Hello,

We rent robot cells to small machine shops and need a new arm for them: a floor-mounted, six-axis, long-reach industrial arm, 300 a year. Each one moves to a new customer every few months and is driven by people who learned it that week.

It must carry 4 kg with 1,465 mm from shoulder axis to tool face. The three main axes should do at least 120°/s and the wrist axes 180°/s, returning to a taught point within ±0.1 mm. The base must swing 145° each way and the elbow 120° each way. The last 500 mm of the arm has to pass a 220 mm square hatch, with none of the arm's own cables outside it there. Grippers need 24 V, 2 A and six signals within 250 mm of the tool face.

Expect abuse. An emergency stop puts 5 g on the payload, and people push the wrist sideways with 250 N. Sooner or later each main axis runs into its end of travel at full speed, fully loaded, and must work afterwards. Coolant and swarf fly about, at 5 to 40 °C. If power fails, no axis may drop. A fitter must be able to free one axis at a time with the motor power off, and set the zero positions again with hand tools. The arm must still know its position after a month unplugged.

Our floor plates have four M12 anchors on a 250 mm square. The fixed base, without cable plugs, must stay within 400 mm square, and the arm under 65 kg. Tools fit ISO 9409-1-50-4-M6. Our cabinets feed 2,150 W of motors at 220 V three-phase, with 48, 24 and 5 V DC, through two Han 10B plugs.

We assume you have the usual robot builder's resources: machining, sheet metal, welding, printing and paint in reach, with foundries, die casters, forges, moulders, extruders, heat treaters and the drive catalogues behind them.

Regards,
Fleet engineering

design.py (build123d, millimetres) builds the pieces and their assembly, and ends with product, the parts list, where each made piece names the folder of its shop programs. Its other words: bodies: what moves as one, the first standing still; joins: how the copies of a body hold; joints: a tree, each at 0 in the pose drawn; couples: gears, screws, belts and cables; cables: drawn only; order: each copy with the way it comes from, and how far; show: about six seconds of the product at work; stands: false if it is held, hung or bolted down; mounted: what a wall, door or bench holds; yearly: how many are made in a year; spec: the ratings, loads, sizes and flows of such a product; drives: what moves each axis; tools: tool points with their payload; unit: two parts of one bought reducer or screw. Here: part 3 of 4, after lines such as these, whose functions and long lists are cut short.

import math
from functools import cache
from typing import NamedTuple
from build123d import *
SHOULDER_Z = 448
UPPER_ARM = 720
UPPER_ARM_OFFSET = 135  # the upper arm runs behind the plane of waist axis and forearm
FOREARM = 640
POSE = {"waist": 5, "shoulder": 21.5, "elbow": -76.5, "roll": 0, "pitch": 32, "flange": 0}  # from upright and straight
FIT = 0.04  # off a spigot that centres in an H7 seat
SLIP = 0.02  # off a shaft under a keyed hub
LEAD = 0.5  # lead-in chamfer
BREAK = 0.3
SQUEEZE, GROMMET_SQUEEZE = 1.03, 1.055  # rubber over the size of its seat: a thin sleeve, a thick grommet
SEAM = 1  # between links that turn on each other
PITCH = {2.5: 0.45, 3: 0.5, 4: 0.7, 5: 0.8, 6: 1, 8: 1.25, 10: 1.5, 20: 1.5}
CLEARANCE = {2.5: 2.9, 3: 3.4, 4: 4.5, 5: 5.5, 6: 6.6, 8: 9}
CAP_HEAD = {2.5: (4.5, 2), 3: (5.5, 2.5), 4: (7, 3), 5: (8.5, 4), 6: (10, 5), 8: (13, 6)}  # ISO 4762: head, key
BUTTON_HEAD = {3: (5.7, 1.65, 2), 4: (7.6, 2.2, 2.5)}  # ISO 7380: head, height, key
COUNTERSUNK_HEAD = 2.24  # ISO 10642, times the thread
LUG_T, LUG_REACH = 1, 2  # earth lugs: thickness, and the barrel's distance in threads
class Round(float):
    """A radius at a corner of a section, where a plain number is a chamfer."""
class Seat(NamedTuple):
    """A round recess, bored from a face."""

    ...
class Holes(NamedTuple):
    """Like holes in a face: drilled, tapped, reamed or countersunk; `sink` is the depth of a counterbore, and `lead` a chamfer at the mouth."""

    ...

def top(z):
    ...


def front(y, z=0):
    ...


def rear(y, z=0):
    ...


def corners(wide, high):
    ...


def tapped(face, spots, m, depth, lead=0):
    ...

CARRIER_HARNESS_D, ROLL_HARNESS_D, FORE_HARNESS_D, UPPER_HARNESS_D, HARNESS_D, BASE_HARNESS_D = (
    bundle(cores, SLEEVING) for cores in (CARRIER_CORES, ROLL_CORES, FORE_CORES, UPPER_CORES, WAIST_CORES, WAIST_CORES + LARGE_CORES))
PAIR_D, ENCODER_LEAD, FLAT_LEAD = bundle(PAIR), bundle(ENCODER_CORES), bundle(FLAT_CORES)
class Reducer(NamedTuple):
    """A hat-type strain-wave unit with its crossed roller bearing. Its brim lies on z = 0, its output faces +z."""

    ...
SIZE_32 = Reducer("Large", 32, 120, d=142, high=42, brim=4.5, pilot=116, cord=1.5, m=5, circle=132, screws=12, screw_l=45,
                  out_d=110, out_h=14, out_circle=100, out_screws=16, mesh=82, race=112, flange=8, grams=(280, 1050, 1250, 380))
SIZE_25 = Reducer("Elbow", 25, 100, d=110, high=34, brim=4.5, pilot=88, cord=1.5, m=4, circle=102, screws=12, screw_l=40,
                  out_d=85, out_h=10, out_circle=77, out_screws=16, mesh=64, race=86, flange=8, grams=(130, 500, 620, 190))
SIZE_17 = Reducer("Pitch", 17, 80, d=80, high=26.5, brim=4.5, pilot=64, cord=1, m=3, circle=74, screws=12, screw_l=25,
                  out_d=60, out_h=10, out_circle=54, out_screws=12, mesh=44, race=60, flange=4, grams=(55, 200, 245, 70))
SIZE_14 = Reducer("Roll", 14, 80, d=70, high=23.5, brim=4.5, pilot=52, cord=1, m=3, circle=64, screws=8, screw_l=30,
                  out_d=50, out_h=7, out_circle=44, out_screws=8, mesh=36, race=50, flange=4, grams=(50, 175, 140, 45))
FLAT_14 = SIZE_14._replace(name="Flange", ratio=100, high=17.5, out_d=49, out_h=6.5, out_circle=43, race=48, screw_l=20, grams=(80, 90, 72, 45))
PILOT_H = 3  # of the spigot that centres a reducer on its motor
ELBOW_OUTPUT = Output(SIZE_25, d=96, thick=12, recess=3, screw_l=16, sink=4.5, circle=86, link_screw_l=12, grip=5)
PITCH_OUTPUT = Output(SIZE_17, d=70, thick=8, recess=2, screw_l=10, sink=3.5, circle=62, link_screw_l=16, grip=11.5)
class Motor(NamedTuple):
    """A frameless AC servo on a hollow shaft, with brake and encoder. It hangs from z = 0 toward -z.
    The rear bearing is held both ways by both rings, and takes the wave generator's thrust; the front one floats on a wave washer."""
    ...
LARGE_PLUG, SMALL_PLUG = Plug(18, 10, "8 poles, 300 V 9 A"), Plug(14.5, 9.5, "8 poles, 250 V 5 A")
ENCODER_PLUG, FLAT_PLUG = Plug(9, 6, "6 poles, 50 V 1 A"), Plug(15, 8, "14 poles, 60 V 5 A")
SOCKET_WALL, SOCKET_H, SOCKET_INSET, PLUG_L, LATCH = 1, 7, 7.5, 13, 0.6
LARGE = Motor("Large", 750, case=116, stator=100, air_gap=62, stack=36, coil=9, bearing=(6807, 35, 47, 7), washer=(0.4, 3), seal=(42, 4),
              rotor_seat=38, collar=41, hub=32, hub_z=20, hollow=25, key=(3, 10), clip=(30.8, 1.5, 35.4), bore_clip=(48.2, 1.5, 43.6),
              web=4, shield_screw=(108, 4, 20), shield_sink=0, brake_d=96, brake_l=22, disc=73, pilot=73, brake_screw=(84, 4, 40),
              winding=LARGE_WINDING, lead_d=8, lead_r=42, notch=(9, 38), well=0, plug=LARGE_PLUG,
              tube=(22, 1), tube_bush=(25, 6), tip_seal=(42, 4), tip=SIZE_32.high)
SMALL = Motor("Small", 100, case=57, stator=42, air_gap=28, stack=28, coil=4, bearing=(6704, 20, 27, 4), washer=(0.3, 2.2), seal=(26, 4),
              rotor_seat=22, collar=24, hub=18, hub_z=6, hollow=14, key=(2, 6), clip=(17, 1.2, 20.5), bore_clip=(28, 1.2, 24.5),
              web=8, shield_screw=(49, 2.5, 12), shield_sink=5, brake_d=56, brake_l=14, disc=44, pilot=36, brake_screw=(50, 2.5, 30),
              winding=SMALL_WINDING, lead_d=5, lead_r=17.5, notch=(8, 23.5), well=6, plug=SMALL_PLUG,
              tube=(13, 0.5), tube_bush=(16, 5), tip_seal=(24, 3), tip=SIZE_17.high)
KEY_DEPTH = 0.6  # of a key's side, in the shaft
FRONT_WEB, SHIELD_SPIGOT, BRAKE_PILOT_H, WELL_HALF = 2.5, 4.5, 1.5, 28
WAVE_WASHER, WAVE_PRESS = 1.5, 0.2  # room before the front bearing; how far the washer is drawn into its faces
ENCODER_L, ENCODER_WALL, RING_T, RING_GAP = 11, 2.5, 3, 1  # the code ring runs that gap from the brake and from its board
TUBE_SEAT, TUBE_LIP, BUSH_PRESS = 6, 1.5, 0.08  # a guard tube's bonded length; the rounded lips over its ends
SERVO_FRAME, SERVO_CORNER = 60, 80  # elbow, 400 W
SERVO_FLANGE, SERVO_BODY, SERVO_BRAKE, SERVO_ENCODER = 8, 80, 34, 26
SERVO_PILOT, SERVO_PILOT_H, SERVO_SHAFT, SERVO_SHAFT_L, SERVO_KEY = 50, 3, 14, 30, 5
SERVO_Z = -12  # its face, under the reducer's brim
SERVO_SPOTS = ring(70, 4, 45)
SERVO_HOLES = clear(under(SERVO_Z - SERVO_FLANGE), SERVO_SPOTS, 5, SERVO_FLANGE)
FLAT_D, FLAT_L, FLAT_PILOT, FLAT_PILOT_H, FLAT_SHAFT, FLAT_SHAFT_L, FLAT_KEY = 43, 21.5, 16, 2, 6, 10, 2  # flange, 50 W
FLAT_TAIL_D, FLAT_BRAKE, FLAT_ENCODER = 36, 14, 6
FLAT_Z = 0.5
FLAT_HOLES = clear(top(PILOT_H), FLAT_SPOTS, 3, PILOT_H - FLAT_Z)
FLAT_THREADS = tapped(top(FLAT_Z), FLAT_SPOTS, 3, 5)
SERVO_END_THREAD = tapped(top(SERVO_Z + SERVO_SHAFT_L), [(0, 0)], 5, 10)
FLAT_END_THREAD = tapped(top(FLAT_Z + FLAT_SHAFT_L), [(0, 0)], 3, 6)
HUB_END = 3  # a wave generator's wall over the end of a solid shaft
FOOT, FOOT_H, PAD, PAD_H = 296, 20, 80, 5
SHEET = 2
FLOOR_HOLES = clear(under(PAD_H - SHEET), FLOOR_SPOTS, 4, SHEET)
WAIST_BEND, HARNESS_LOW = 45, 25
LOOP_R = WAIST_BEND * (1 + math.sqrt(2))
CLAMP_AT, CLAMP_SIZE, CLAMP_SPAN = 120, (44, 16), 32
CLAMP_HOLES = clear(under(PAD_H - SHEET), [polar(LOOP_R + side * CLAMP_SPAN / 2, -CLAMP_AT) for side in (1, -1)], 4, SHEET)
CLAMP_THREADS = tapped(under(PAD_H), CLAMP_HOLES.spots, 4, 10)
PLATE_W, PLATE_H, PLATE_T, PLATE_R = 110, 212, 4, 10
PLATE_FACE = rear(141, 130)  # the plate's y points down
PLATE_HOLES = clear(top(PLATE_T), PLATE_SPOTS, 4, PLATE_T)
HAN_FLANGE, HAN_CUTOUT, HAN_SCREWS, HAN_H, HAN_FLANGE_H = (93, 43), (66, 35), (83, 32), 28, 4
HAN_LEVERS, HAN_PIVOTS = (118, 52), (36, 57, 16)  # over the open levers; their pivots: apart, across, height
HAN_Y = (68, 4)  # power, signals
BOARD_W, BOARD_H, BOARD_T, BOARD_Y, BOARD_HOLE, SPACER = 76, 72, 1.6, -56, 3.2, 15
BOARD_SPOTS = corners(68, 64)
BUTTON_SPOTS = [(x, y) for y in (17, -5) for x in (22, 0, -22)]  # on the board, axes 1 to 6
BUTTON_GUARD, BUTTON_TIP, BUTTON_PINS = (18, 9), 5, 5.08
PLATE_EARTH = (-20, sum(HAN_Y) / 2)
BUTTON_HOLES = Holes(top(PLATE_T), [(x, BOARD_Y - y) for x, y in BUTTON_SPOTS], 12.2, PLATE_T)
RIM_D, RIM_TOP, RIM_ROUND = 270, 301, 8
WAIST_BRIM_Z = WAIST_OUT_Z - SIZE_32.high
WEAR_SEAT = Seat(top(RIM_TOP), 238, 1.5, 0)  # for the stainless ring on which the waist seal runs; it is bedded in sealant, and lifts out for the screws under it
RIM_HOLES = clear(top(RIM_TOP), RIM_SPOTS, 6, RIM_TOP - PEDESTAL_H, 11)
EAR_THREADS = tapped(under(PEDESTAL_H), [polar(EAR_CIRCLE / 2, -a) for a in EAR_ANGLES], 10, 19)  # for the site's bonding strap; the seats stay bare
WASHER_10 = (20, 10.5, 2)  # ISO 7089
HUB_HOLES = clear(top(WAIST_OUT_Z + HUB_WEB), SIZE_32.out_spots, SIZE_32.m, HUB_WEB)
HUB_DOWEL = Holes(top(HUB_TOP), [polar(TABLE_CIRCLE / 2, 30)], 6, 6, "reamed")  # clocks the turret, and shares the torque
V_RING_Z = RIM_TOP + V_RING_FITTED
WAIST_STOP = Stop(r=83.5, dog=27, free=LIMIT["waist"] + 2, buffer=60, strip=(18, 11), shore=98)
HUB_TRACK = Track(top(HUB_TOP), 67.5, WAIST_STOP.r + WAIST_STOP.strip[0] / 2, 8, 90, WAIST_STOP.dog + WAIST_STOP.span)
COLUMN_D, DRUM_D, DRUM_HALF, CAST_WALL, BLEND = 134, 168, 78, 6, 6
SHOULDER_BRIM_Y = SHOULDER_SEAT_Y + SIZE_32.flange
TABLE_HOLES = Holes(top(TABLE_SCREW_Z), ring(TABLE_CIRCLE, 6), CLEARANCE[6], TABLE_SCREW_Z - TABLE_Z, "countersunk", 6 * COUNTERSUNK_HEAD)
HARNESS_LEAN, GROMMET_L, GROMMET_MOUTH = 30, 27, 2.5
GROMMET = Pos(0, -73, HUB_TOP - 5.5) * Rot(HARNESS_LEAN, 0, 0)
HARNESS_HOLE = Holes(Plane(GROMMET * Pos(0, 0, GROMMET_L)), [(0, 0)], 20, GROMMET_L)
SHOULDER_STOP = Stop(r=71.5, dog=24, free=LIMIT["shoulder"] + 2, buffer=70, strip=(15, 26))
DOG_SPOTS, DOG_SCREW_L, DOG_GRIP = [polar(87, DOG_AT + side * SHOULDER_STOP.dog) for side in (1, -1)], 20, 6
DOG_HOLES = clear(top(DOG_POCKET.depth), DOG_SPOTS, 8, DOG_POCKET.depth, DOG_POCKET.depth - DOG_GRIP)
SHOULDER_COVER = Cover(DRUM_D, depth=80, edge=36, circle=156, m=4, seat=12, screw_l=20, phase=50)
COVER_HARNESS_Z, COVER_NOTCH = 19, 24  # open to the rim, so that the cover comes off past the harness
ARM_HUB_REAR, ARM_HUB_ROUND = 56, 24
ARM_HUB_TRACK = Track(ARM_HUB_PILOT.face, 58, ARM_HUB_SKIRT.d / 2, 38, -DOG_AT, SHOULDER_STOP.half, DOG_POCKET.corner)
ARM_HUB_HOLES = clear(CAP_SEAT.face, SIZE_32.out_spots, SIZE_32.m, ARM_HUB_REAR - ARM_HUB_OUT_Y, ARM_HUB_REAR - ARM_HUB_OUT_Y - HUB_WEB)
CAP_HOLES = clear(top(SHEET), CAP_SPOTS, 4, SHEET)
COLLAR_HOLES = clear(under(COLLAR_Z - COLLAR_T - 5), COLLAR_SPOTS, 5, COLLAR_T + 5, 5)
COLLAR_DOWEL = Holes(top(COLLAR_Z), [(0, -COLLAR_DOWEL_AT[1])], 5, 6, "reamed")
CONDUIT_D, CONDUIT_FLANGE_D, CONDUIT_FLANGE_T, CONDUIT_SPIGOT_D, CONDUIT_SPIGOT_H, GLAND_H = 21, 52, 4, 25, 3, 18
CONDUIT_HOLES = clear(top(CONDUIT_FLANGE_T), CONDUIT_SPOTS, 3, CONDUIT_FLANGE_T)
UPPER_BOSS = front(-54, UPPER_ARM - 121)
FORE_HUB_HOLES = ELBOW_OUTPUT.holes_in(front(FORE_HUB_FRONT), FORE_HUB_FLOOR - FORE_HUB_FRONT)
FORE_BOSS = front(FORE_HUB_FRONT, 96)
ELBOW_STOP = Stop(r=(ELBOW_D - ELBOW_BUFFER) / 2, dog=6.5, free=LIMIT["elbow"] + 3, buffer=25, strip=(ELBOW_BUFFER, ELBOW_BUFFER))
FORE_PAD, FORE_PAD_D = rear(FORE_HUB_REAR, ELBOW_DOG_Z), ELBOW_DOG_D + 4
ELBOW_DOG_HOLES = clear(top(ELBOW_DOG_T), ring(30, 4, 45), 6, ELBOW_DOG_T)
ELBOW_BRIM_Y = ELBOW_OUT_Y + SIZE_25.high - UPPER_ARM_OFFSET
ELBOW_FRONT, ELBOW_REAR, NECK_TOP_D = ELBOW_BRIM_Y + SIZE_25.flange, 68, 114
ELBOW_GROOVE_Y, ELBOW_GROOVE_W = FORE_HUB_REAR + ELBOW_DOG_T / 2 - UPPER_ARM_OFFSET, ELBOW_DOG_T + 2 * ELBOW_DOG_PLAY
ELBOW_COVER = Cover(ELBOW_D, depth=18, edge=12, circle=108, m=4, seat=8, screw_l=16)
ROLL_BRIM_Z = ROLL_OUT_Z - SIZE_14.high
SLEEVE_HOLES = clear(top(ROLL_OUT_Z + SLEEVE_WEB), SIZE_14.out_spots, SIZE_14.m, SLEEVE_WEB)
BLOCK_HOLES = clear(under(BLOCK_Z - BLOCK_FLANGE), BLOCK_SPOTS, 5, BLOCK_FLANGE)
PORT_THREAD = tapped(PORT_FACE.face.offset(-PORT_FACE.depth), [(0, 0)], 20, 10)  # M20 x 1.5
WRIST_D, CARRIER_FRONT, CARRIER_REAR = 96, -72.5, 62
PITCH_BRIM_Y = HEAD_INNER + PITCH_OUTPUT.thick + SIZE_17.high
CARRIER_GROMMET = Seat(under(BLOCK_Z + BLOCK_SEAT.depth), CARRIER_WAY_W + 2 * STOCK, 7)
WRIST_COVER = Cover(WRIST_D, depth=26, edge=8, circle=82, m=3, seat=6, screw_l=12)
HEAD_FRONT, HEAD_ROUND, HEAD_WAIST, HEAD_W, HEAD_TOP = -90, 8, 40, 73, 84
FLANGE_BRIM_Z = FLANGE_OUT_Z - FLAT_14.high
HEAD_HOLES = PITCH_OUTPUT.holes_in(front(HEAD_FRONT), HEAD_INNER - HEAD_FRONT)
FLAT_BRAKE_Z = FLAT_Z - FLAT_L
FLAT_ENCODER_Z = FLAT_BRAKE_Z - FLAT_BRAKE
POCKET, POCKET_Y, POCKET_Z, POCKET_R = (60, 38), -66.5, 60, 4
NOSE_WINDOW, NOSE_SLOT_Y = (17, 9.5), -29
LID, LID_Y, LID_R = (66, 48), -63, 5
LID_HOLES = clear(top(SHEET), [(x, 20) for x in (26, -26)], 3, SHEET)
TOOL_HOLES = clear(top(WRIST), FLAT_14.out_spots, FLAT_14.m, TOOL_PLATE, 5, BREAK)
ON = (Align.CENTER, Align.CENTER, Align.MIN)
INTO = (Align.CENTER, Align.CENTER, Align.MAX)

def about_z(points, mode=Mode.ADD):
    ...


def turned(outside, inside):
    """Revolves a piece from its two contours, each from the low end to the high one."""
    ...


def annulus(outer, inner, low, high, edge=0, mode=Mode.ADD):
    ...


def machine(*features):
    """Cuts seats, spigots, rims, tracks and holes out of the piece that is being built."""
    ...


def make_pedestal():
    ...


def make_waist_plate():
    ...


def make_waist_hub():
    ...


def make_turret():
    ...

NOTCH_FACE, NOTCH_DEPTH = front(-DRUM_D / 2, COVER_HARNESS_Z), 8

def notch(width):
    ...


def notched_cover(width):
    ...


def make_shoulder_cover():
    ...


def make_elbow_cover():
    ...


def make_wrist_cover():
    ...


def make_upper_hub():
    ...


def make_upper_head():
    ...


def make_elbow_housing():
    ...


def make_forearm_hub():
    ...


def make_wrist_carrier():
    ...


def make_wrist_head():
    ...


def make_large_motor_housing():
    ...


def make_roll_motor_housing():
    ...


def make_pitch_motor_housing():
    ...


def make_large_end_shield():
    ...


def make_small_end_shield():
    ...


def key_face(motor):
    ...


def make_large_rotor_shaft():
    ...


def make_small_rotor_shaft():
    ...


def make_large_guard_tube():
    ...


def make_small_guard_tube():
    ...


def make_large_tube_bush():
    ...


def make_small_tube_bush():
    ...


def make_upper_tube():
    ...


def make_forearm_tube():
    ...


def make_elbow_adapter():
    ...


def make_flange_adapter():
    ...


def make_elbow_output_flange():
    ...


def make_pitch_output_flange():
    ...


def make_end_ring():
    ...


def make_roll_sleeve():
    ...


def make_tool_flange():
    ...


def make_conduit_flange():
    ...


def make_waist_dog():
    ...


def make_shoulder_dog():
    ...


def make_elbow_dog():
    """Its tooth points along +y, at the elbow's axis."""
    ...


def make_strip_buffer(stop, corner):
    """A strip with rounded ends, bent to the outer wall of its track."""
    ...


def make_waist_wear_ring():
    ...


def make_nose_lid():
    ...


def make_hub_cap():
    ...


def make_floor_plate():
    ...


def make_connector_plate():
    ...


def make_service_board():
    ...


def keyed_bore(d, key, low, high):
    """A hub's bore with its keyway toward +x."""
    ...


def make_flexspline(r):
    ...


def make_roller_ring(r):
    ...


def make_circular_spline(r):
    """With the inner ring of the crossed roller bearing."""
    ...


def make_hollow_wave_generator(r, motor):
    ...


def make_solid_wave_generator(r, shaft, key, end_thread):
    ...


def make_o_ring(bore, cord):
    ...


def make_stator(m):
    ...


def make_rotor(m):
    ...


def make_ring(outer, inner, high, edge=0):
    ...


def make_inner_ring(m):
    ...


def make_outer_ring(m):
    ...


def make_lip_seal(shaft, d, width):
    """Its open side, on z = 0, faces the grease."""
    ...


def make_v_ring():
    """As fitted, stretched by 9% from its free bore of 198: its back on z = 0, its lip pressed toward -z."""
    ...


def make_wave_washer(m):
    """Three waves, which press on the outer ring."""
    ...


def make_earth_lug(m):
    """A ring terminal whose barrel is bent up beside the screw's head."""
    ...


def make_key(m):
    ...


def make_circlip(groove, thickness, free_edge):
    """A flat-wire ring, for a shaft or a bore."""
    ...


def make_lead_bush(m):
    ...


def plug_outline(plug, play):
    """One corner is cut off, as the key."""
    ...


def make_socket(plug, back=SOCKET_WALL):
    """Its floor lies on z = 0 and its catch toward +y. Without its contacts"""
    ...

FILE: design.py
@cache
def make_plug(plug):
    """Its latch hooks behind the socket's catch."""
    inner, outer, hook_z = LATCH + 0.1, LATCH + 0.9, SOCKET_H / 2 - 0.1
    with BuildPart() as piece:
        extrude(plug_outline(plug, 0.2), amount=PLUG_L)
        with BuildSketch(Plane.YZ), Locations((plug.high / 2, 0)):
            Polygon((inner, 1), (outer, 1), (outer, PLUG_L), (-2, PLUG_L), (-2, PLUG_L - 1.5), (inner, PLUG_L - 1.5), (inner, hook_z), (0.1, hook_z), (0.1, hook_z - 0.5), align=None)
        extrude(amount=1.5, both=True)
    return piece.part


def lead_slot(m, low, high):
    wide, floor = m.notch
    with BuildSketch(top(low)) as slot, Locations((0, floor)):
        RectangleRounded(wide, m.brake_d, wide / 5, align=(Align.CENTER, Align.MIN))
    extrude(slot.sketch, amount=high - low, mode=Mode.SUBTRACT)


def brake_disc_sizes(m):
    """Outside of the friction disc and of its hub, and the disc's faces."""
    return m.disc, m.hub + 2 * m.key[0] + 2, m.brake_z - 3, m.brake_z - 3 - m.key[0]


def make_brake(m):
    """A flat brake for hollow shafts; its magnet is the whole ring inside the screws. One pilot centres it in the end shield, and one centres the encoder on it."""
    disc, hub, high, low = brake_disc_sizes(m)
    step, step_z, pilot, pilot_z = m.brake_d - 2 - SLIP, m.encoder_z + BRAKE_PILOT_H + 0.2, m.pilot - SLIP, m.brake_z + BRAKE_PILOT_H - 0.2
    with BuildPart() as piece:
        turned([(step, m.encoder_z, BREAK), (step, step_z), (m.brake_d, step_z), (m.brake_d, m.brake_z, LEAD), (pilot, m.brake_z), (pilot, pilot_z, BREAK)],
               [(hub + 1, m.encoder_z), (hub + 1, pilot_z)])
        annulus(disc + 1, hub, low - 0.1, high + 0.1, mode=Mode.SUBTRACT)
        machine(m.brake_holes)
        lead_slot(m, m.encoder_z, m.brake_z)
    return piece.part


def make_brake_disc(m):
    """Its hub fills the shaft from the rear bearing's inner ring to the code ring. The disc floats on it, and is drawn as one with it"""
    disc, hub, high, low = brake_disc_sizes(m)
    nose_z, tail_z = m.bearing_z - m.bearing[3], m.ring_z + RING_T
    with BuildPart() as piece:
        turned([(hub, tail_z, BREAK), (hub, low), (disc, low), (disc, high), (hub, high), (hub, m.brake_z), (m.rotor_seat, m.brake_z), (m.rotor_seat, nose_z)], [(m.hub, tail_z), (m.hub, nose_z)])
        keyed_bore(m.hub, m.key[0], tail_z, nose_z)
    return piece.part


def make_encoder(m):
    """Its back carries the sockets, and a boss in which the guard tube is bonded against a rounded lip."""
    seat, seat_z, skirt_z, board_z, way = m.tube[0] + FIT, m.tube_ends[0], m.encoder_z + BRAKE_PILOT_H, m.ring_z - RING_GAP - 1, m.clip[2] + 1
    boss, boss_z = m.tube[0] + 4, seat_z - TUBE_LIP
    with BuildPart() as piece:
        turned([(boss, boss_z, LEAD), (boss, m.end), (m.brake_d, m.end, LEAD), (m.brake_d, skirt_z)],
               [(m.tube_bore, boss_z, Round(1)), (m.tube_bore, seat_z), (seat, seat_z), (seat, m.end + ENCODER_WALL, BREAK), (way, m.end + ENCODER_WALL), (way, board_z),
                (m.pilot, board_z), (m.pilot, m.encoder_z), (m.brake_d - 2, m.encoder_z), (m.brake_d - 2, skirt_z)])
        machine(m.brake_holes)
        lead_slot(m, m.end + SOCKET_WALL, skirt_z)
        for place, plug in zip(m.sockets, (m.plug, ENCODER_PLUG)):
            with Locations(place):
                add(make_socket(plug))
    return piece.part


def make_encoder_board(m):
    return make_ring(m.pilot, m.clip[2] + 1, 1)


def make_encoder_ring(m):
    return make_ring(m.pilot - 2, m.hub + SLIP, RING_T)


def servo_outline(height):
    with BuildSketch(top(height)) as outline:
        Rectangle(SERVO_FRAME, SERVO_FRAME)
        Circle(SERVO_CORNER / 2, mode=Mode.INTERSECT)
    return outline.sketch


SERVO_BRAKE_Z = SERVO_Z - SERVO_BODY
SERVO_ENCODER_Z = SERVO_BRAKE_Z - SERVO_BRAKE
SERVO_SOCKETS = [Pos(x, y, SERVO_ENCODER_Z - SERVO_ENCODER) * Rot(0, 180, 0) for x, y in ((-6, 10), (13, 0))]  # power and brake; encoder: both face the elbow cover
SERVO_ROTOR = (30, SERVO_BRAKE_Z + 12, SERVO_Z - 20)


def make_servo_case():
    d, low, high = SERVO_ROTOR
    with BuildPart() as piece:
        extrude(servo_outline(SERVO_Z), amount=-SERVO_BODY - SERVO_BRAKE)
        with Locations(top(SERVO_Z - SERVO_FLANGE)), Locations(*[(1.08 * x, 1.08 * y) for x, y in SERVO_SPOTS]):
            Box(14, 14, SERVO_BODY + SERVO_BRAKE, align=INTO, mode=Mode.SUBTRACT)
        annulus(SERVO_FRAME + 20, SERVO_FRAME - 1, SERVO_BRAKE_Z - 1, SERVO_BRAKE_Z, mode=Mode.SUBTRACT)
        about_z([(0, SERVO_ENCODER_Z - SERVO_ENCODER), (SERVO_FRAME - 4, SERVO_ENCODER_Z - SERVO_ENCODER, Round(3)), (SERVO_FRAME - 4, SERVO_ENCODER_Z), (0, SERVO_ENCODER_Z)])
        about_z([(0, SERVO_Z), (SERVO_PILOT - SLIP, SERVO_Z), (SERVO_PILOT - SLIP, SERVO_Z + SERVO_PILOT_H, LEAD), (0, SERVO_Z + SERVO_PILOT_H)])
        for place, plug in zip(SERVO_SOCKETS, (LARGE_PLUG, ENCODER_PLUG)):
            with Locations(place):
                add(make_socket(plug))
        about_z([(0, SERVO_ENCODER_Z), (SERVO_SHAFT + FIT, SERVO_ENCODER_Z), (SERVO_SHAFT + FIT, low - 0.1), (d + 1, low - 0.1), (d + 1, high + 0.1),
                 (SERVO_SHAFT + FIT, high + 0.1), (SERVO_SHAFT + FIT, 0), (0, 0)], Mode.SUBTRACT)
        machine(SERVO_HOLES)
    return piece.part


def keyed_shaft(d, key, rotor, tail, end_thread):
    """A motor's rotor on its shaft, with the key and the tapped end."""
    (rotor_d, low, high), tip, d = rotor, end_thread.face.origin.Z, d - SLIP
    about_z([(0, tail), (d, tail), (d, low), (rotor_d, low), (rotor_d, high), (d, high), (d, tip, BREAK), (0, tip)])
    with Locations((d / 2 - 0.5, 0, PILOT_H + 1.5)):
        Box(0.5 + (1 - KEY_DEPTH) * key, key - SLIP, tip - PILOT_H - 2.5, align=(Align.MIN, Align.CENTER, Align.MIN))
    machine(end_thread)


def make_servo_shaft():
    with BuildPart() as piece:
        keyed_shaft(SERVO_SHAFT, SERVO_KEY, SERVO_ROTOR, SERVO_ENCODER_Z + 1, SERVO_END_THREAD)
    return piece.part


FLAT_ROTOR = (FLAT_D - 6, FLAT_Z - FLAT_L + 5, FLAT_Z - 8)
FLAT_OUTLET_Z = POCKET_Z + NOSE_WINDOW[1] / 2  # of its flying leads, in the nose


def make_flat_motor_case():
    (d, low, high), end, journal = FLAT_ROTOR, FLAT_ENCODER_Z - FLAT_ENCODER, FLAT_SHAFT + FIT
    with BuildPart() as piece:
        about_z([(0, end), (FLAT_TAIL_D, end, 2), (FLAT_TAIL_D, FLAT_BRAKE_Z), (FLAT_D, FLAT_BRAKE_Z, 1.5), (FLAT_D, FLAT_Z, LEAD), (FLAT_PILOT - SLIP, FLAT_Z),
                 (FLAT_PILOT - SLIP, FLAT_Z + FLAT_PILOT_H, BREAK), (journal, FLAT_Z + FLAT_PILOT_H), (journal, high + 0.1), (d + 1, high + 0.1), (d + 1, low - 0.1),
                 (journal, low - 0.1), (journal, FLAT_ENCODER_Z - 1), (0, FLAT_ENCODER_Z - 1)])
        annulus(FLAT_D, FLAT_TAIL_D - 1, FLAT_ENCODER_Z, FLAT_ENCODER_Z + 0.5, mode=Mode.SUBTRACT)
        with Locations((0, -FLAT_D / 2, FLAT_OUTLET_Z - FLANGE_BRIM_Z)):
            Box(2 * FLAT_LEAD, 3, FLAT_LEAD + 1)
        machine(FLAT_THREADS)
    return piece.part


def make_flat_motor_shaft():
    with BuildPart() as piece:
        keyed_shaft(FLAT_SHAFT, FLAT_KEY, FLAT_ROTOR, FLAT_ENCODER_Z, FLAT_END_THREAD)
    return piece.part


# ---------------------------------------------------------------- bought: screws and fittings
def shank(m, length):
    tip = min(0.12 * m, 0.6)
    return [(0, -length), (m, -length, tip)]


def hex_socket(flats, height, depth):
    with BuildSketch(top(height)) as socket:
        RegularPolygon(flats / 2, 6, major_radius=False)
    extrude(socket.sketch, amount=-depth, mode=Mode.SUBTRACT)


def hexagon(flats, low, high):
    with BuildSketch(top(low)) as outline:
        RegularPolygon(flats / 2, 6, major_radius=False)
    extrude(outline.sketch, amount=high - low)


@cache
def make_cap_screw(m, length):
    head, key = CAP_HEAD[m]
    with BuildPart() as piece:
        about_z([*shank(m, length), (m, 0), (head, 0), (head, m, m / 10), (0, m)])
        hex_socket(key, m, 0.55 * m)
    return piece.part


@cache
def make_button_screw(m, length):
    head, high, key = BUTTON_HEAD[m]
    with BuildPart() as piece:
        about_z([*shank(m, length), (m, 0), (head, 0), (head, 0.15 * high), (0.9 * head, 0.4 * high), (0.55 * head, high), (0, high)])
        hex_socket(key, high, 0.6 * high)
    return piece.part


def make_countersunk_screw(m, length):
    head = m * COUNTERSUNK_HEAD
    with BuildPart() as piece:
        about_z([*shank(m, length), (m, (m - head) / 2), (head, 0), (0, 0)])
        hex_socket(2 * m / 3, 0, 0.44 * m)
    return piece.part


def make_earthing_bolt():
    with BuildPart() as piece:
        about_z([*shank(10, 20), (10, 0), (0, 0)])
        hexagon(16, 0, 6.4)
    return piece.part


def make_dowel(d):
    with BuildPart() as piece:
        about_z([(0, 0), (d, 0, LEAD), (d, 12, LEAD), (0, 12)])
    return piece.part


def make_gland():
    """Holds the conduit's end in its mouth, and clamps the harness behind it."""
    grip = FORE_HARNESS_D + 0.2
    with BuildPart() as piece:
        hexagon(25, 0, 5)
        annulus(20, 15, -CONDUIT_FLANGE_T - CONDUIT_SPIGOT_H, 0, LEAD)
        annulus(26, grip, 5, GLAND_H, 1)
        machine(Seat(top(GLAND_H), CONDUIT_D + 0.2, GLAND_H - 6, 0), Seat(top(6), grip, 7, 0))
    return piece.part


def make_tool_socket():
    with BuildPart() as piece:
        about_z([(0, -7), (20, -7, LEAD), (20, 0), (27, 0), (27, 4, 1), (20, 4), (20, 8, LEAD), (16, 8), (16, -2), (0, -2)])
        with Locations(top(-2)), PolarLocations(5, 8):
            Cylinder(0.6, 6, align=ON)
    return piece.part


def make_socket_cap():
    with BuildPart() as piece:
        about_z([(0, 8), (20, 8), (20, 4.5), (25, 4.5, LEAD), (25, 10, Round(1.5)), (0, 10)])
    return piece.part


def make_han_socket(male):
    """With its two levers open; they and the insert are drawn as one with the housing"""
    (w, h), (apart, across, pivot_z) = HAN_CUTOUT, HAN_PIVOTS
    with BuildPart() as piece:
        with BuildSketch():
            RectangleRounded(*HAN_FLANGE, 4)
            with Locations(*corners(*HAN_SCREWS)):
                Circle(CLEARANCE[4] / 2, mode=Mode.SUBTRACT)
        extrude(amount=HAN_FLANGE_H)
        with BuildSketch():
            RectangleRounded(w + 7, HAN_FLANGE[1], 4)
        extrude(amount=HAN_H)
        with BuildSketch():
            RectangleRounded(w - 1, h - 1, 2)
        extrude(amount=-PLATE_T - 4)
        with BuildSketch(top(pivot_z - 5)):
            RectangleRounded(*HAN_LEVERS, 6)
            RectangleRounded(HAN_LEVERS[0] - 10, HAN_LEVERS[1] - 5, 3, mode=Mode.SUBTRACT)
            Rectangle(apart - 12, across, mode=Mode.SUBTRACT)
        extrude(amount=10)
        with Locations(*[front(0, pivot_z).shift_origin((x, 0, pivot_z)) for x in (apart / 2, -apart / 2)]):
            Cylinder(4, across)
        with BuildSketch(top(HAN_H)):
            RectangleRounded(w, h, 2)
            if not male:
                Rectangle(w - 12, h - 8, mode=Mode.SUBTRACT)
        extrude(amount=-12, mode=Mode.SUBTRACT)
        with Locations(top(HAN_H - 3)):
            with GridLocations(7, 4, 7, 6):
                if male:
                    Box(1.6, 1.6, 9, align=INTO)
                else:
                    Box(2, 2, 6, mode=Mode.SUBTRACT)
            with Locations(*corners(w - 7, h - 8)[male::2]):  # coding pins, on the other diagonal in each socket
                Cylinder(2, 9, align=INTO)
    return piece.part


def make_button():
    """Its tip lies sunk in a collar, and its two pins are soldered into the board."""
    (collar, high), back = BUTTON_GUARD, -PLATE_T - SPACER + 1
    with BuildPart() as piece:
        about_z([(0, back), (12, back, LEAD), (12, 0), (collar, 0), (collar, high, LEAD), (collar - 3, high, LEAD), (collar - 3, 2), (9, 2), (9, BUTTON_TIP, LEAD), (0, BUTTON_TIP)])
        with Locations((0, BUTTON_PINS / 2, back), (0, -BUTTON_PINS / 2, back)):
            Cylinder(0.5, BOARD_T + 2.5, align=INTO)
    return piece.part


def make_button_nut():
    with BuildPart() as piece:
        hexagon(15, 0, 2.5)
        Cylinder(6, 2.5, align=ON, mode=Mode.SUBTRACT)
    return piece.part


def make_spacer():
    with BuildPart() as piece:
        hexagon(5.5, 0, SPACER)
        about_z([*shank(3, PLATE_T), (3, 0), (0, 0)])
        machine(tapped(top(SPACER), [(0, 0)], 3, 7))
    return piece.part


def make_harness_clamp():
    """Its lid opens by hand through the pedestal's window; foot and lid are drawn as one."""
    with BuildPart() as piece:
        with Locations(Rot(0, 0, CLAMP_AT) * Pos(LOOP_R, 0, PAD_H)):
            Box(*CLAMP_SIZE, HARNESS_LOW + BASE_HARNESS_D - PAD_H, align=ON)
            with Locations(front(0, HARNESS_LOW - PAD_H)):
                Cylinder(BASE_HARNESS_D / 2, CLAMP_SIZE[1], mode=Mode.SUBTRACT)
        machine(CLAMP_THREADS)
    return piece.part


def make_grommet(hole, harness, high, mouth=1):
    """It closes on the harness, between rounded mouths."""
    d = GROMMET_SQUEEZE * hole
    with BuildPart() as piece:
        turned([(d, 0, LEAD), (d, high, LEAD)], [(harness, 0, Round(mouth)), (harness, high, Round(mouth))])
    return piece.part


def make_cover_grommet():
    """The cover's wall lies in its groove, and the turret's rim shuts it in."""
    with BuildPart() as piece:
        extrude(notch(COVER_NOTCH + 4), amount=NOTCH_DEPTH + 1, both=True)
        annulus(DRUM_D + 2, DRUM_D - 2 * SHOULDER_COVER.wall - 4, 0, SHOULDER_COVER.depth, mode=Mode.INTERSECT)
        add(notched_cover(SQUEEZE * COVER_NOTCH), mode=Mode.SUBTRACT)
        machine(Holes(NOTCH_FACE.offset(1), [(0, 0)], HARNESS_D, NOTCH_DEPTH + 1))
    return piece.part


TURRET = Rot(0, 0, POSE["waist"])
SHOULDER = TURRET * Pos(0, 0, SHOULDER_Z) * Rot(0, POSE["shoulder"], 0)
UPPER = SHOULDER * Pos(0, UPPER_ARM_OFFSET, 0)
ELBOW = UPPER * Pos(0, 0, UPPER_ARM)
FORE = SHOULDER * Pos(0, 0, UPPER_ARM) * Rot(0, POSE["elbow"], 0)
CARRIER = FORE * Pos(0, 0, FOREARM) * Rot(0, 0, POSE["roll"])
HEAD = CARRIER * Rot(0, POSE["pitch"], 0)
TOOL = HEAD * Rot(0, 0, POSE["flange"])
PLATE = PLATE_FACE.location
BOARD = PLATE * Pos(0, BOARD_Y, -SPACER) * Rot(180, 0, 0)
CONDUIT_ENDS = [UPPER * UPPER_BOSS.location, FORE * FORE_BOSS.location]


class Drive(NamedTuple):
    """One axis: its reducer's place on the fixed link and on the moving one, and what the motor gives through it."""

    name: str
    on: str
    moves: str
    fixed: Location
    out: Location
    reducer: Reducer
    motor: Motor | None
    rated: float
    peak: float
    speed: float


# Rated torque: 2.4, 1.27 and 0.32 N m of the motors at 3,000 rpm, and the flange motor's 0.08 at 6,000, times the ratio, at 70 to 75%; the roll's is held to what its reducer bears.
# The reducers bear 281, 140, 14 (roll), 35 (pitch) and 7.7 N m on average, and 459, 204, 30, 56 and 19 in starts and stops.
WAIST = Drive("waist", "base", "turret", top(WAIST_BRIM_Z).location, TURRET * top(WAIST_BRIM_Z).location, SIZE_32, LARGE, 215, 350, 148)
LIFT = Drive("shoulder", "turret", "upper arm", TURRET * rear(SHOULDER_BRIM_Y, SHOULDER_Z).location, SHOULDER * rear(SHOULDER_BRIM_Y).location, SIZE_32, LARGE, 215, 450, 148)
BEND = Drive("elbow", "upper arm", "forearm", ELBOW * front(ELBOW_BRIM_Y).location, FORE * front(ELBOW_BRIM_Y + UPPER_ARM_OFFSET).location, SIZE_25, None, 95, 200, 178)
ROLL = Drive("roll", "forearm", "carrier", FORE * top(FOREARM + ROLL_BRIM_Z).location, CARRIER * top(ROLL_BRIM_Z).location, SIZE_14, SMALL, 14, 30, 222)
TILT = Drive("pitch", "carrier", "head", CARRIER * front(PITCH_BRIM_Y).location, HEAD * front(PITCH_BRIM_Y).location, SIZE_17, SMALL, 18, 52, 222)
SPIN = Drive("flange", "head", "tool", HEAD * top(FLANGE_BRIM_Z).location, TOOL * top(FLANGE_BRIM_Z).location, FLAT_14, None, 5.5, 16, 352)
DRIVES = [WAIST, LIFT, BEND, ROLL, TILT, SPIN]
BIG, LITTLE = [WAIST, LIFT], [ROLL, TILT]


def heads(holes, *frames):
    """Where the heads of the screws in these holes bear."""
    return [frame * holes.face.location * Pos(x, y, -holes.sink) for frame in frames for x, y in holes.spots]


def at(drives, *heights):
    return [drive.fixed * Pos(0, 0, z) for drive in drives for z in heights or [0]]


def bearing_places(drives):
    m = drives[0].motor
    return at(drives, -m.wall, m.bearing_z - m.bearing[3])


def key_places(drives):
    m = drives[0].motor
    return [drive.fixed * key_face(m).location * Pos(z, 0, 0) for drive in drives for z in m.key_heights]


def earth_places(drives):
    """On the end shield, with the lug turned along the rim toward the leads."""
    earth, (u, v) = drives[0].motor.earth_thread, drives[0].motor.earth_barrel
    (x, y), = earth.spots
    return [drive.fixed * earth.face.location * Pos(x, y, 0) * Rot(0, 0, math.degrees(math.atan2(-v - y, u - x))) for drive in drives]


def o_ring_places(drives):
    return at(drives, 0.4 * drives[0].reducer.cord)


def clip_places(drives):
    m = drives[0].motor
    return at(drives, m.hub_top, m.ring_z - m.clip[1])


def plug_places(drive):
    """Of a motor's own plug and its encoder's."""
    return [drive.fixed * socket for socket in (drive.motor.sockets if drive.motor else SERVO_SOCKETS)]


def buffer_places(stop, frame, middle):
    """At both ends of a track."""
    half = HUB_TRACK.half if stop is WAIST_STOP else stop.half
    return [frame * Rot(0, 0, start) for start in (middle + half - stop.span, middle - half)]


SHOULDER_LID = TURRET * front(-DRUM_HALF, SHOULDER_Z).location
ELBOW_LID = ELBOW * rear(ELBOW_REAR).location
WRIST_LID = CARRIER * rear(CARRIER_REAR).location
CAP = UPPER * rear(ARM_HUB_REAR - SHEET).location
HERE = Location()
HAN_PLACES = [PLATE * Pos(0, y, PLATE_T) for y in HAN_Y]
PLATE_LUG = PLATE * Pos(*PLATE_EARTH, 0) * Rot(180, 0, 0)
EARTH_POINT = heads(EAR_THREADS, HERE)[0]
ELBOW_DOG = FORE * FORE_PAD.location
NOSE_LID = HEAD * Pos(0, LID_Y, HEAD_TOP - SHEET)
TOOL_PORT = CARRIER * PORT_THREAD.face.location
INLINE_BACK = 3  # of the flange motor's socket, which lies on the pocket's floor before the window
INLINE = HEAD * front(POCKET_Y + POCKET[1] / 2 - INLINE_BACK - LEAD, POCKET_Z + FLAT_PLUG.high / 2).location

if __name__ == "__main__":
    motor_parts = {m: dict(
        stator=make_stator(m), rotor=make_rotor(m), inner=make_inner_ring(m), outer=make_outer_ring(m), key=make_key(m), clip=make_circlip(*m.clip),
        seal=make_lip_seal(m.bearing[1], *m.seal), tip_seal=make_lip_seal(m.hub, *m.tip_seal), washer=make_wave_washer(m), lug=make_earth_lug(m.shield_screw[1]),
        brake=make_brake(m), disc=make_brake_disc(m), encoder=make_encoder(m), board=make_encoder_board(m), ring=make_encoder_ring(m),
        bush=make_lead_bush(m), bore_clip=make_circlip(*m.bore_clip),
    ) for m in (LARGE, SMALL)}
    large = dict(motor_parts[LARGE], shield=make_large_end_shield(), shaft=make_large_rotor_shaft(), tube=make_large_guard_tube(), tube_bush=make_large_tube_bush(), housing=make_large_motor_housing())
    small = dict(motor_parts[SMALL], shield=make_small_end_shield(), shaft=make_small_rotor_shaft(), tube=make_small_guard_tube(), tube_bush=make_small_tube_bush())
    flexspline, roller_ring, circular_spline = make_flexspline(SIZE_32), make_roller_ring(SIZE_32), make_circular_spline(SIZE_32)
    wave_generator, o_ring = make_hollow_wave_generator(SIZE_32, LARGE), make_o_ring(SIZE_32.o_ring, SIZE_32.cord)
    conduit_flange, gland, spacer, table_screw = make_conduit_flange(), make_gland(), make_spacer(), make_countersunk_screw(6, 20)
    release_button, button_nut, washer = make_button(), make_button_nut(), make_ring(*WASHER_10)
    waist_buffer, shoulder_buffer, elbow_buffer = make_strip_buffer(WAIST_STOP, HUB_TRACK.corner), make_strip_buffer(SHOULDER_STOP, ARM_HUB_TRACK.corner), make_strip_buffer(ELBOW_STOP, 2)
    cap, button = make_cap_screw, make_button_screw

    assembly = Compound(children=[
        HERE * make_pedestal(),  # Pedestal-1
        HERE * make_floor_plate(),  # Floor plate-1
        *[p * button(4, 8) for p in heads(FLOOR_HOLES, HERE)],  # Floor screw
        HERE * make_harness_clamp(),  # Harness clamp-1
        *[p * button(4, 8) for p in heads(CLAMP_HOLES, HERE)],  # Clamp screw
        PLATE * make_connector_plate(),  # Connector plate-1
        *[p * cap(4, 12) for p in heads(PLATE_HOLES, PLATE)],  # Plate screw
        HAN_PLACES[0] * make_han_socket(male=True),  # Base socket-1
        HAN_PLACES[1] * make_han_socket(male=False),  # Signal socket-1
        *[p * Pos(x, y, HAN_FLANGE_H) * cap(4, 8) for p in HAN_PLACES for x, y in corners(*HAN_SCREWS)],  # Socket screw
        PLATE_LUG * make_earth_lug(4),  # Plate earth lug-1
        PLATE_LUG * Pos(0, 0, LUG_T) * cap(4, 5),  # Plate earth screw-1
        *[p * release_button for p in heads(BUTTON_HOLES, PLATE)],  # Release button
        *[BOARD * Pos(x, y, -SPACER) * button_nut for x, y in BUTTON_SPOTS],  # Button nut
        *[BOARD * Pos(x, y, -SPACER) * spacer for x, y in BOARD_SPOTS],  # Spacer
        BOARD * make_service_board(),  # Service board-1
        *[BOARD * Pos(x, y, BOARD_T) * cap(3, 6) for x, y in BOARD_SPOTS],  # Board screw
        HERE * make_waist_plate(),  # Waist plate-1
        *[p * cap(6, 25) for p in heads(RIM_HOLES, HERE)],  # Rim screw
        *[EARTH_POINT * Pos(0, 0, k * WASHER_10[2]) * washer for k in range(2)],  # Earthing washer
        EARTH_POINT * Pos(0, 0, 2 * WASHER_10[2]) * make_earthing_bolt(),  # Earthing bolt-1
        Pos(0, 0, RIM_TOP - WEAR_SEAT.depth) * make_waist_wear_ring(),  # Waist wear ring-1

        TURRET * make_waist_hub(),  # Waist hub-1
        TURRET * make_waist_dog(),  # Waist dog-1
        *[p * waist_buffer for p in buffer_places(WAIST_STOP, TURRET * HUB_TRACK.face.offset(WAIST_STOP.strip[1] / 2 - HUB_TRACK.depth).location, HUB_TRACK.middle)],  # Waist buffer
        heads(HUB_DOWEL, TURRET)[0] * Pos(0, 0, -HUB_DOWEL.depth) * make_dowel(HUB_DOWEL.d),  # Turntable dowel-1
        TURRET * make_turret(),  # Turret-1
        *[p * table_screw for p in heads(TABLE_HOLES, TURRET)],  # Turntable screw
        TURRET * Pos(0, 0, V_RING_Z) * make_v_ring(),  # Waist seal-1
        TURRET * GROMMET * make_grommet(HARNESS_HOLE.d, HARNESS_D, GROMMET_L, GROMMET_MOUTH),  # Grommet-1
        SHOULDER_LID * make_shoulder_cover(),  # Shoulder cover-1
        SHOULDER_LID * make_cover_grommet(),  # Cover grommet-1
        *[p * cap(4, SHOULDER_COVER.screw_l) for p in heads(SHOULDER_COVER.holes, SHOULDER_LID)],  # Shoulder cover screw
        LIFT.fixed * make_shoulder_dog(),  # Shoulder dog-1
        *[p * cap(8, DOG_SCREW_L) for p in heads(DOG_HOLES, LIFT.fixed)],  # Shoulder dog screw

        UPPER * make_upper_hub(),  # Upper hub-1
        *[p * shoulder_buffer for p in buffer_places(SHOULDER_STOP, UPPER * ARM_HUB_TRACK.face.offset(-ARM_HUB_TRACK.depth / 2).location, ARM_HUB_TRACK.middle)],  # Shoulder buffer
        CAP * make_hub_cap(),  # Hub cap-1
        *[p * button(4, 8) for p in heads(CAP_HOLES, CAP)],  # Hub cap screw
        UPPER * make_upper_tube(),  # Upper tube-1
        UPPER * make_upper_head(),  # Upper head-1
        heads(COLLAR_DOWEL, UPPER)[0] * Pos(0, 0, -COLLAR_DOWEL.depth) * make_dowel(COLLAR_DOWEL.d),  # Collar dowel-1
        ELBOW * make_elbow_housing(),  # Elbow housing-1
        *[p * elbow_buffer for p in buffer_places(ELBOW_STOP, ELBOW * front(ELBOW_GROOVE_Y + SEAM).location, 90)],  # Elbow buffer
        *[p * cap(5, 20) for p in heads(COLLAR_HOLES, UPPER)],  # Collar screw
        ELBOW_LID * make_elbow_cover(),  # Elbow cover-1
        *[p * cap(4, ELBOW_COVER.screw_l) for p in heads(ELBOW_COVER.holes, ELBOW_LID)],  # Elbow cover screw
        *[p * conduit_flange for p in CONDUIT_ENDS],  # Conduit flange
        *[p * button(3, 10) for p in heads(CONDUIT_HOLES, *CONDUIT_ENDS)],  # Conduit screw
        *[p * Pos(0, 0, CONDUIT_FLANGE_T) * gland for p in CONDUIT_ENDS],  # Conduit gland

        FORE * make_forearm_hub(),  # Forearm hub-1
        ELBOW_DOG * make_elbow_dog(),  # Elbow dog-1
        *[p * cap(6, 25) for p in heads(ELBOW_DOG_HOLES, ELBOW_DOG)],  # Elbow dog screw
        FORE * make_forearm_tube(),  # Forearm tube-1
        FORE * make_end_ring(),  # End ring-1
        CARRIER * make_roll_sleeve(),  # Roll sleeve-1
        TOOL_PORT * make_tool_socket(),  # Tool socket-1
        TOOL_PORT * make_socket_cap(),  # Tool socket cap-1
        CARRIER * make_wrist_carrier(),  # Wrist carrier-1
        CARRIER * top(CARRIER_GROMMET.face.origin.Z).location * make_grommet(CARRIER_GROMMET.d, CARRIER_HARNESS_D, CARRIER_GROMMET.depth),  # Carrier grommet-1
        *[p * cap(5, 16) for p in heads(BLOCK_HOLES, CARRIER)],  # Carrier screw
        WRIST_LID * make_wrist_cover(),  # Wrist cover-1
        *[p * cap(3, WRIST_COVER.screw_l) for p in heads(WRIST_COVER.holes, WRIST_LID)],  # Wrist cover screw
        HEAD * make_wrist_head(),  # Wrist head-1
        NOSE_LID * make_nose_lid(),  # Nose lid-1
        *[p * button(3, 8) for p in heads(LID_HOLES, NOSE_LID)],  # Nose lid screw
        TOOL * make_tool_flange(),  # Tool flange-1

        # plugs
        *[plug_places(d)[0] * make_plug(LARGE_PLUG) for d in DRIVES[:3]],  # Large motor plug
        *[plug_places(d)[0] * make_plug(SMALL_PLUG) for d in LITTLE],  # Small motor plug
        *[plug_places(d)[1] * make_plug(ENCODER_PLUG) for d in DRIVES[:5]],  # Encoder plug
        INLINE * make_socket(FLAT_PLUG, INLINE_BACK),  # Flange motor socket-1
        INLINE * make_plug(FLAT_PLUG),  # Flange motor plug-1

        # waist and shoulder drives
        *[p * large["housing"] for p in at(BIG)],  # Large motor housing
        *[p * large["stator"] for p in at(BIG)],  # Large stator
        *[p * large["rotor"] for p in at(BIG)],  # Large rotor
        *[p * large["shaft"] for p in at(BIG)],  # Large rotor shaft
        *[p * large["inner"] for p in bearing_places(BIG)],  # Large bearing inner
        *[p * large["outer"] for p in bearing_places(BIG)],  # Large bearing outer
        *[p * Rot(180, 0, 0) * large["seal"] for p in at(BIG, PILOT_H)],  # Large shaft seal
        *[p * large["washer"] for p in at(BIG, -FRONT_WEB - WAVE_WASHER)],  # Large wave washer
        *[p * large["bore_clip"] for p in at(BIG, LARGE.bearing_z)],  # Large bearing clip
        *[p * large["shield"] for p in at(BIG)],  # Large end shield
        *[p * cap(*LARGE.shield_screw[1:]) for p in heads(LARGE.shield_holes, *at(BIG))],  # Large shield screw
        *[p * large["lug"] for p in earth_places(BIG)],  # Large earth lug
        *[p * Pos(0, 0, LUG_T) * cap(*LARGE.earth_screw) for p in earth_places(BIG)],  # Large earth screw
        *[p * large["key"] for p in key_places(BIG)],  # Large key
        *[p * large["brake"] for p in at(BIG)],  # Large brake
        *[p * large["disc"] for p in at(BIG)],  # Large brake disc
        *[p * large["encoder"] for p in at(BIG)],  # Large encoder
        *[p * large["board"] for p in at(BIG, LARGE.ring_z - RING_GAP - 1)],  # Large encoder board
        *[p * large["ring"] for p in at(BIG, LARGE.ring_z)],  # Large encoder ring
        *[p * cap(*LARGE.brake_screw[1:]) for p in heads(LARGE.brake_holes, *at(BIG))],  # Large brake screw
        *[p * large["tube"] for p in at(BIG)],  # Large guard tube
        *[p * large["tube_bush"] for p in at(BIG, LARGE.bush_z)],  # Large tube bush
        *[p * large["bush"] for p in at(BIG, LARGE.well_z)],  # Large lead bush
        *[p * large["tip_seal"] for p in at(BIG, LARGE.tip)],  # Large tip seal
        *[p * large["clip"] for p in clip_places(BIG)],  # Large circlip
        *[p * flexspline for p in at(BIG)],  # Large flexspline
        *[p * roller_ring for p in at(BIG)],  # Large roller ring
        *[d.out * circular_spline for d in BIG],  # Large circular spline
        *[p * wave_generator for p in at(BIG)],  # Large wave generator
        *[p * o_ring for p in o_ring_places(BIG)],  # Large O-ring
        *[p * cap(5, SIZE_32.screw_l) for p in heads(SIZE_32.clamp_holes, *at(BIG))],  # Large clamp screw
        *[p * cap(5, 20) for p in heads(HUB_HOLES, TURRET) + heads(ARM_HUB_HOLES, UPPER)],  # Large output screw

        # elbow drive
        BEND.fixed * make_elbow_adapter(),  # Elbow adapter-1
        BEND.fixed * make_servo_case(),  # Elbow motor-1
        BEND.fixed * make_servo_shaft(),  # Elbow motor shaft-1
        *[p * cap(5, 16) for p in heads(SERVO_HOLES, BEND.fixed)],  # Elbow motor screw
        BEND.fixed * make_solid_wave_generator(SIZE_25, SERVO_SHAFT, SERVO_KEY, SERVO_END_THREAD),  # Elbow wave generator-1
        BEND.fixed * SERVO_END_THREAD.face.offset(HUB_END).location * cap(5, 10),  # Elbow shaft screw-1
        BEND.fixed * make_flexspline(SIZE_25),  # Elbow flexspline-1
        BEND.fixed * make_roller_ring(SIZE_25),  # Elbow roller ring-1
        BEND.out * make_circular_spline(SIZE_25),  # Elbow circular spline-1
        o_ring_places([BEND])[0] * make_o_ring(SIZE_25.o_ring, SIZE_25.cord),  # Elbow O-ring-1
        *[p * cap(4, SIZE_25.screw_l) for p in heads(SIZE_25.clamp_holes, BEND.fixed)],  # Elbow clamp screw
        BEND.out * make_elbow_output_flange(),  # Elbow output flange-1
        *[p * cap(4, ELBOW_OUTPUT.screw_l) for p in heads(ELBOW_OUTPUT.holes, BEND.out)],  # Elbow output screw
        *[p * cap(4, ELBOW_OUTPUT.link_screw_l) for p in heads(FORE_HUB_HOLES, FORE)],  # Elbow link screw

        # roll and pitch drives
        ROLL.fixed * make_roll_motor_housing(),  # Roll motor housing-1
        TILT.fixed * make_pitch_motor_housing(),  # Pitch motor housing-1
        *[p * small["stator"] for p in at(LITTLE)],  # Small stator
        *[p * small["rotor"] for p in at(LITTLE)],  # Small rotor
        *[p * small["shaft"] for p in at(LITTLE)],  # Small rotor shaft
        *[p * small["inner"] for p in bearing_places(LITTLE)],  # Small bearing inner
        *[p * small["outer"] for p in bearing_places(LITTLE)],  # Small bearing outer
        *[p * Rot(180, 0, 0) * small["seal"] for p in at(LITTLE, PILOT_H)],  # Small shaft seal
        *[p * small["washer"] for p in at(LITTLE, -FRONT_WEB - WAVE_WASHER)],  # Small wave washer
        *[p * small["bore_clip"] for p in at(LITTLE, SMALL.bearing_z)],  # Small bearing clip
        *[p * small["shield"] for p in at(LITTLE)],  # Small end shield
        *[p * cap(*SMALL.shield_screw[1:]) for p in heads(SMALL.shield_holes, *at(LITTLE))],  # Small shield screw
        *[p * small["lug"] for p in earth_places(LITTLE)],  # Small earth lug
        *[p * Pos(0, 0, LUG_T) * cap(*SMALL.earth_screw) for p in earth_places(LITTLE)],  # Small earth screw
        *[p * small["key"] for p in key_places(LITTLE)],  # Small key
        *[p * small["brake"] for p in at(LITTLE)],  # Small brake
        *[p * small["disc"] for p in at(LITTLE)],  # Small brake disc
        *[p * small["encoder"] for p in at(LITTLE)],  # Small encoder
        *[p * small["board"] for p in at(LITTLE, SMALL.ring_z - RING_GAP - 1)],  # Small encoder board
        *[p * small["ring"] for p in at(LITTLE, SMALL.ring_z)],  # Small encoder ring
        *[p * cap(*SMALL.brake_screw[1:]) for p in heads(SMALL.brake_holes, *at(LITTLE))],  # Small brake screw
        *[p * small["tube"] for p in at(LITTLE)],  # Small guard tube
        *[p * small["tube_bush"] for p in at(LITTLE, SMALL.bush_z)],  # Small tube bush
        *[p * small["bush"] for p in at(LITTLE, SMALL.well_z)],  # Small lead bush
        *[p * small["tip_seal"] for p in at(LITTLE, SMALL.tip)],  # Small tip seal
        *[p * small["clip"] for p in clip_places(LITTLE)],  # Small circlip
        ROLL.fixed * make_hollow_wave_generator(SIZE_14, SMALL),  # Roll wave generator-1
        ROLL.fixed * make_flexspline(SIZE_14),  # Roll flexspline-1
        ROLL.fixed * make_roller_ring(SIZE_14),  # Roll roller ring-1
        ROLL.out * make_circular_spline(SIZE_14),  # Roll circular spline-1
        o_ring_places([ROLL])[0] * make_o_ring(SIZE_14.o_ring, SIZE_14.cord),  # Roll O-ring-1
        *[p * cap(3, SIZE_14.screw_l) for p in heads(SIZE_14.clamp_holes, ROLL.fixed)],  # Roll clamp screw
        *[p * cap(3, 20) for p in heads(SLEEVE_HOLES, CARRIER)],  # Roll output screw
        TILT.fixed * make_hollow_wave_generator(SIZE_17, SMALL),  # Pitch wave generator-1
        TILT.fixed * make_flexspline(SIZE_17),  # Pitch flexspline-1
        TILT.fixed * make_roller_ring(SIZE_17),  # Pitch roller ring-1
        TILT.out * make_circular_spline(SIZE_17),  # Pitch circular spline-1
        o_ring_places([TILT])[0] * make_o_ring(SIZE_17.o_ring, SIZE_17.cord),  # Pitch O-ring-1
        *[p * cap(3, SIZE_17.screw_l) for p in heads(SIZE_17.clamp_holes, TILT.fixed)],  # Pitch clamp screw
        TILT.out * make_pitch_output_flange(),  # Pitch output flange-1
        *[p * cap(3, PITCH_OUTPUT.screw_l) for p in heads(PITCH_OUTPUT.holes, TILT.out)],  # Pitch output screw
        *[p * cap(3, PITCH_OUTPUT.link_screw_l) for p in heads(HEAD_HOLES, HEAD)],  # Pitch link screw

        # flange drive
        SPIN.fixed * make_flange_adapter(),  # Flange adapter-1
        SPIN.fixed * make_flat_motor_case(),  # Flange motor-1
        SPIN.fixed * make_flat_motor_shaft(),  # Flange motor shaft-1
        *[p * cap(3, 6) for p in heads(FLAT_HOLES, SPIN.fixed)],  # Flange motor screw
        SPIN.fixed * make_solid_wave_generator(FLAT_14, FLAT_SHAFT, FLAT_KEY, FLAT_END_THREAD),  # Flange wave generator-1
        SPIN.fixed * FLAT_END_THREAD.face.offset(HUB_END).location * cap(3, 8),  # Flange shaft screw-1
        SPIN.fixed * make_flexspline(FLAT_14),  # Flange flexspline-1
        SPIN.fixed * make_roller_ring(FLAT_14),  # Flange roller ring-1
        SPIN.out * make_circular_spline(FLAT_14),  # Flange circular spline-1
        o_ring_places([SPIN])[0] * make_o_ring(FLAT_14.o_ring, FLAT_14.cord),  # Flange O-ring-1
        *[p * cap(3, FLAT_14.screw_l) for p in heads(FLAT_14.clamp_holes, SPIN.fixed)],  # Flange clamp screw
        *[p * cap(3, 12) for p in heads(TOOL_HOLES, TOOL)],  # Flange output screw
    ])


# ---------------------------------------------------------------- product
YELLOW = "#fba70f paint"
# The foundry heat treats the links' castings to T6: a class 12.9 head presses 330 MPa on them, and they bear 380.
CASTING, BAR = "aluminium A356", "aluminium 6061-T6"


def made(name, material, finish):
    return {name: {"folder": name.lower().replace(" ", "_"), "material": material, "finish": finish}}


def bought(name, grams, material="steel", finish="steel", **more):
    return {"bought": name, "grams": grams, "material": material, "finish": finish, **more}


def screw(standard, m, length, finish="blackened steel"):
    return {"bought": f"{standard} M{m}x{length}", "finish": finish}


def threads(*patterns):
    return [{"male": False, "d": h.d, "pitch": PITCH[h.d], "from": h.face.from_local_coords((x, y, 0)), "to": h.face.from_local_coords((x, y, -h.depth))}
            for h in patterns for x, y in h.spots]


def thread(male, d, pitch, start, end):
    return {"male": male, "d": d, "pitch": pitch, "from": [0, 0, start], "to": [0, 0, end]}


def earth_lug(m):
    return bought(f"ring terminal M{m}, bent", {4: 0.7, 2.5: 0.25}[m], "copper", "nickel")


def reducer_pieces(r, output_screw):
    unit = f"strain wave reducer size {r.size}, {'flat' if r is FLAT_14 else 'high-torque'} hat type, {r.ratio}:1, {r.d} x {r.high}, with sealed crossed roller bearing"
    return {
        f"{r.name} flexspline": bought(unit, r.grams[0]),
        f"{r.name} roller ring": bought(unit, r.grams[1], finish="blackened steel"),
        f"{r.name} circular spline": bought(unit, r.grams[2], threads=threads(r.out_holes)),
        f"{r.name} wave generator": bought(unit, r.grams[3]),
        f"{r.name} O-ring": {"bought": f"ORING {r.o_ring}x{r.cord}", "material": "rubber NBR"},
        f"{r.name} clamp screw": screw("ISO4762", r.m, r.screw_l),
        f"{r.name} output screw": screw("ISO4762", r.m, output_screw),
    }


def motor_pieces(m, brake_torque, grams):
    stator, rotor, bearing, brake, encoder, washer, key, clip = grams
    n, (number, bore, d, width) = m.name, m.bearing
    kit = f"frameless AC servo motor {m.stator} x {m.stack}, 220 V {m.watts} W 3000 rpm, potted, with thermal protector"
    ball = f"ball bearing {number}-2RS, {bore} x {d} x {width}"
    stopper = f"flat spring-applied brake {m.brake_d} x {m.brake_l}, 24 V, {brake_torque} N m, bore {m.hub}"
    sensor = f"hollow 17-bit multi-turn absolute encoder 5 V, bore {m.hub}, with keyed sockets for its own and the motor's leads"
    return {
        **made(f"{n} end shield", BAR, "aluminium"),
        **made(f"{n} rotor shaft", "alloy steel 42CrMo4", "steel"),
        **made(f"{n} guard tube", "stainless steel 304", "stainless steel"),
        **made(f"{n} tube bush", "acetal (POM)", "white plastic"),
        f"{n} stator": bought(kit, stator, finish="copper"),
        f"{n} rotor": bought(kit, rotor, finish="blackened steel"),
        f"{n} bearing inner": bought(ball, bearing / 3),
        f"{n} bearing outer": bought(ball, 2 * bearing / 3),
        f"{n} wave washer": bought(f"wave spring washer {d - 0.5} x {d - 4} x {m.washer[0]}, {m.washer[1]} high when free", washer, "spring steel", flexible=True),
        f"{n} shaft seal": bought(f"lip seal {bore} x {m.seal[0]} x {m.seal[1]}", 3, "rubber NBR", "black rubber"),
        f"{n} tip seal": bought(f"lip seal {m.hub} x {m.tip_seal[0]} x {m.tip_seal[1]}", 3, "rubber NBR", "black rubber"),
        f"{n} lead bush": {"bought": f"cable sleeve {m.lead_d} x {m.leads[0]:g}", "material": "silicone", "finish": "black rubber"},
        f"{n} key": bought(f"parallel key DIN 6885 A {m.key[0]} x {m.key[0]} x {m.key[1]}", key),
        f"{n} circlip": bought(f"flat-wire circlip SW {m.hub} x {m.clip[1]}", clip, "spring steel", "blackened steel", flexible=True),
        f"{n} bearing clip": bought(f"flat-wire circlip SB {d} x {m.bore_clip[1]}", 1.4 * clip, "spring steel", "blackened steel", flexible=True),
        f"{n} brake": bought(stopper, 0.87 * brake, finish="zinc steel"),
        f"{n} brake disc": bought(stopper, 0.13 * brake, finish="blackened steel"),
        f"{n} encoder": bought(sensor, 0.6 * encoder, "aluminium", "black paint"),
        f"{n} encoder board": bought(sensor, 0.1 * encoder, "FR4", "green plastic"),
        f"{n} encoder ring": bought(f"magnetic code ring {m.pilot - 2} x {m.hub} x {RING_T}", 0.3 * encoder, "aluminium", "aluminium"),
        f"{n} shield screw": screw("ISO4762", *m.shield_screw[1:]),
        f"{n} earth lug": earth_lug(m.shield_screw[1]),
        f"{n} earth screw": screw("ISO4762", *m.earth_screw, "zinc steel"),
        f"{n} brake screw": screw("ISO4762", *m.brake_screw[1:]),
    }


ELBOW_SERVO = "AC servo motor 60 frame, 220 V 400 W 3000 rpm, with oil seal, thermal protector, 24 V 1.5 N m brake and 17-bit absolute encoder"
FLANGE_SERVO = "flat servo motor 43 x 41.5, 48 V 50 W 6000 rpm, with shaft seal, thermal protector, 24 V 0.14 N m brake, absolute encoder and flying leads"
PAINTED_CASTINGS = ["Waist plate", "Turret", "Shoulder cover", "Upper hub", "Upper head", "Elbow housing", "Elbow cover", "Forearm hub", "Wrist carrier", "Wrist cover", "Wrist head"]
PAINTED_BAR = ["Upper tube", "Forearm tube", "End ring", "Roll sleeve"]
BARE_BAR = ["Large motor housing", "Roll motor housing", "Pitch motor housing", "Elbow adapter", "Flange adapter", "Elbow output flange", "Pitch output flange", "Conduit flange"]
PIECES = {
    **made("Pedestal", "cast iron", YELLOW),
    **{name: made(name, CASTING, YELLOW)[name] for name in PAINTED_CASTINGS},
    **{name: made(name, BAR, YELLOW)[name] for name in PAINTED_BAR},
    **{name: made(name, BAR, "aluminium")[name] for name in BARE_BAR},
    **made("Waist hub", CASTING, "aluminium"),
    **made("Tool flange", "steel C45", "nickel"),
    **made("Waist dog", "steel C45", "blackened steel"),
    **made("Shoulder dog", "steel C45", "blackened steel"),
    **made("Waist wear ring", "stainless steel 304", "stainless steel"),
    **made("Elbow dog", "structural steel S355", YELLOW),
    **made("Hub cap", "aluminium 5052-H32", YELLOW),
    **made("Nose lid", "aluminium 5052-H32", YELLOW),
    **made("Floor plate", "aluminium 5052-H32", "aluminium"),
    **made("Connector plate", "aluminium 5052-H32", "aluminium"),
    **made("Service board", "FR4", "green plastic"),
    **motor_pieces(LARGE, 5, (1350, 400, 29, 700, 120, 1, 0.7, 2.7)),
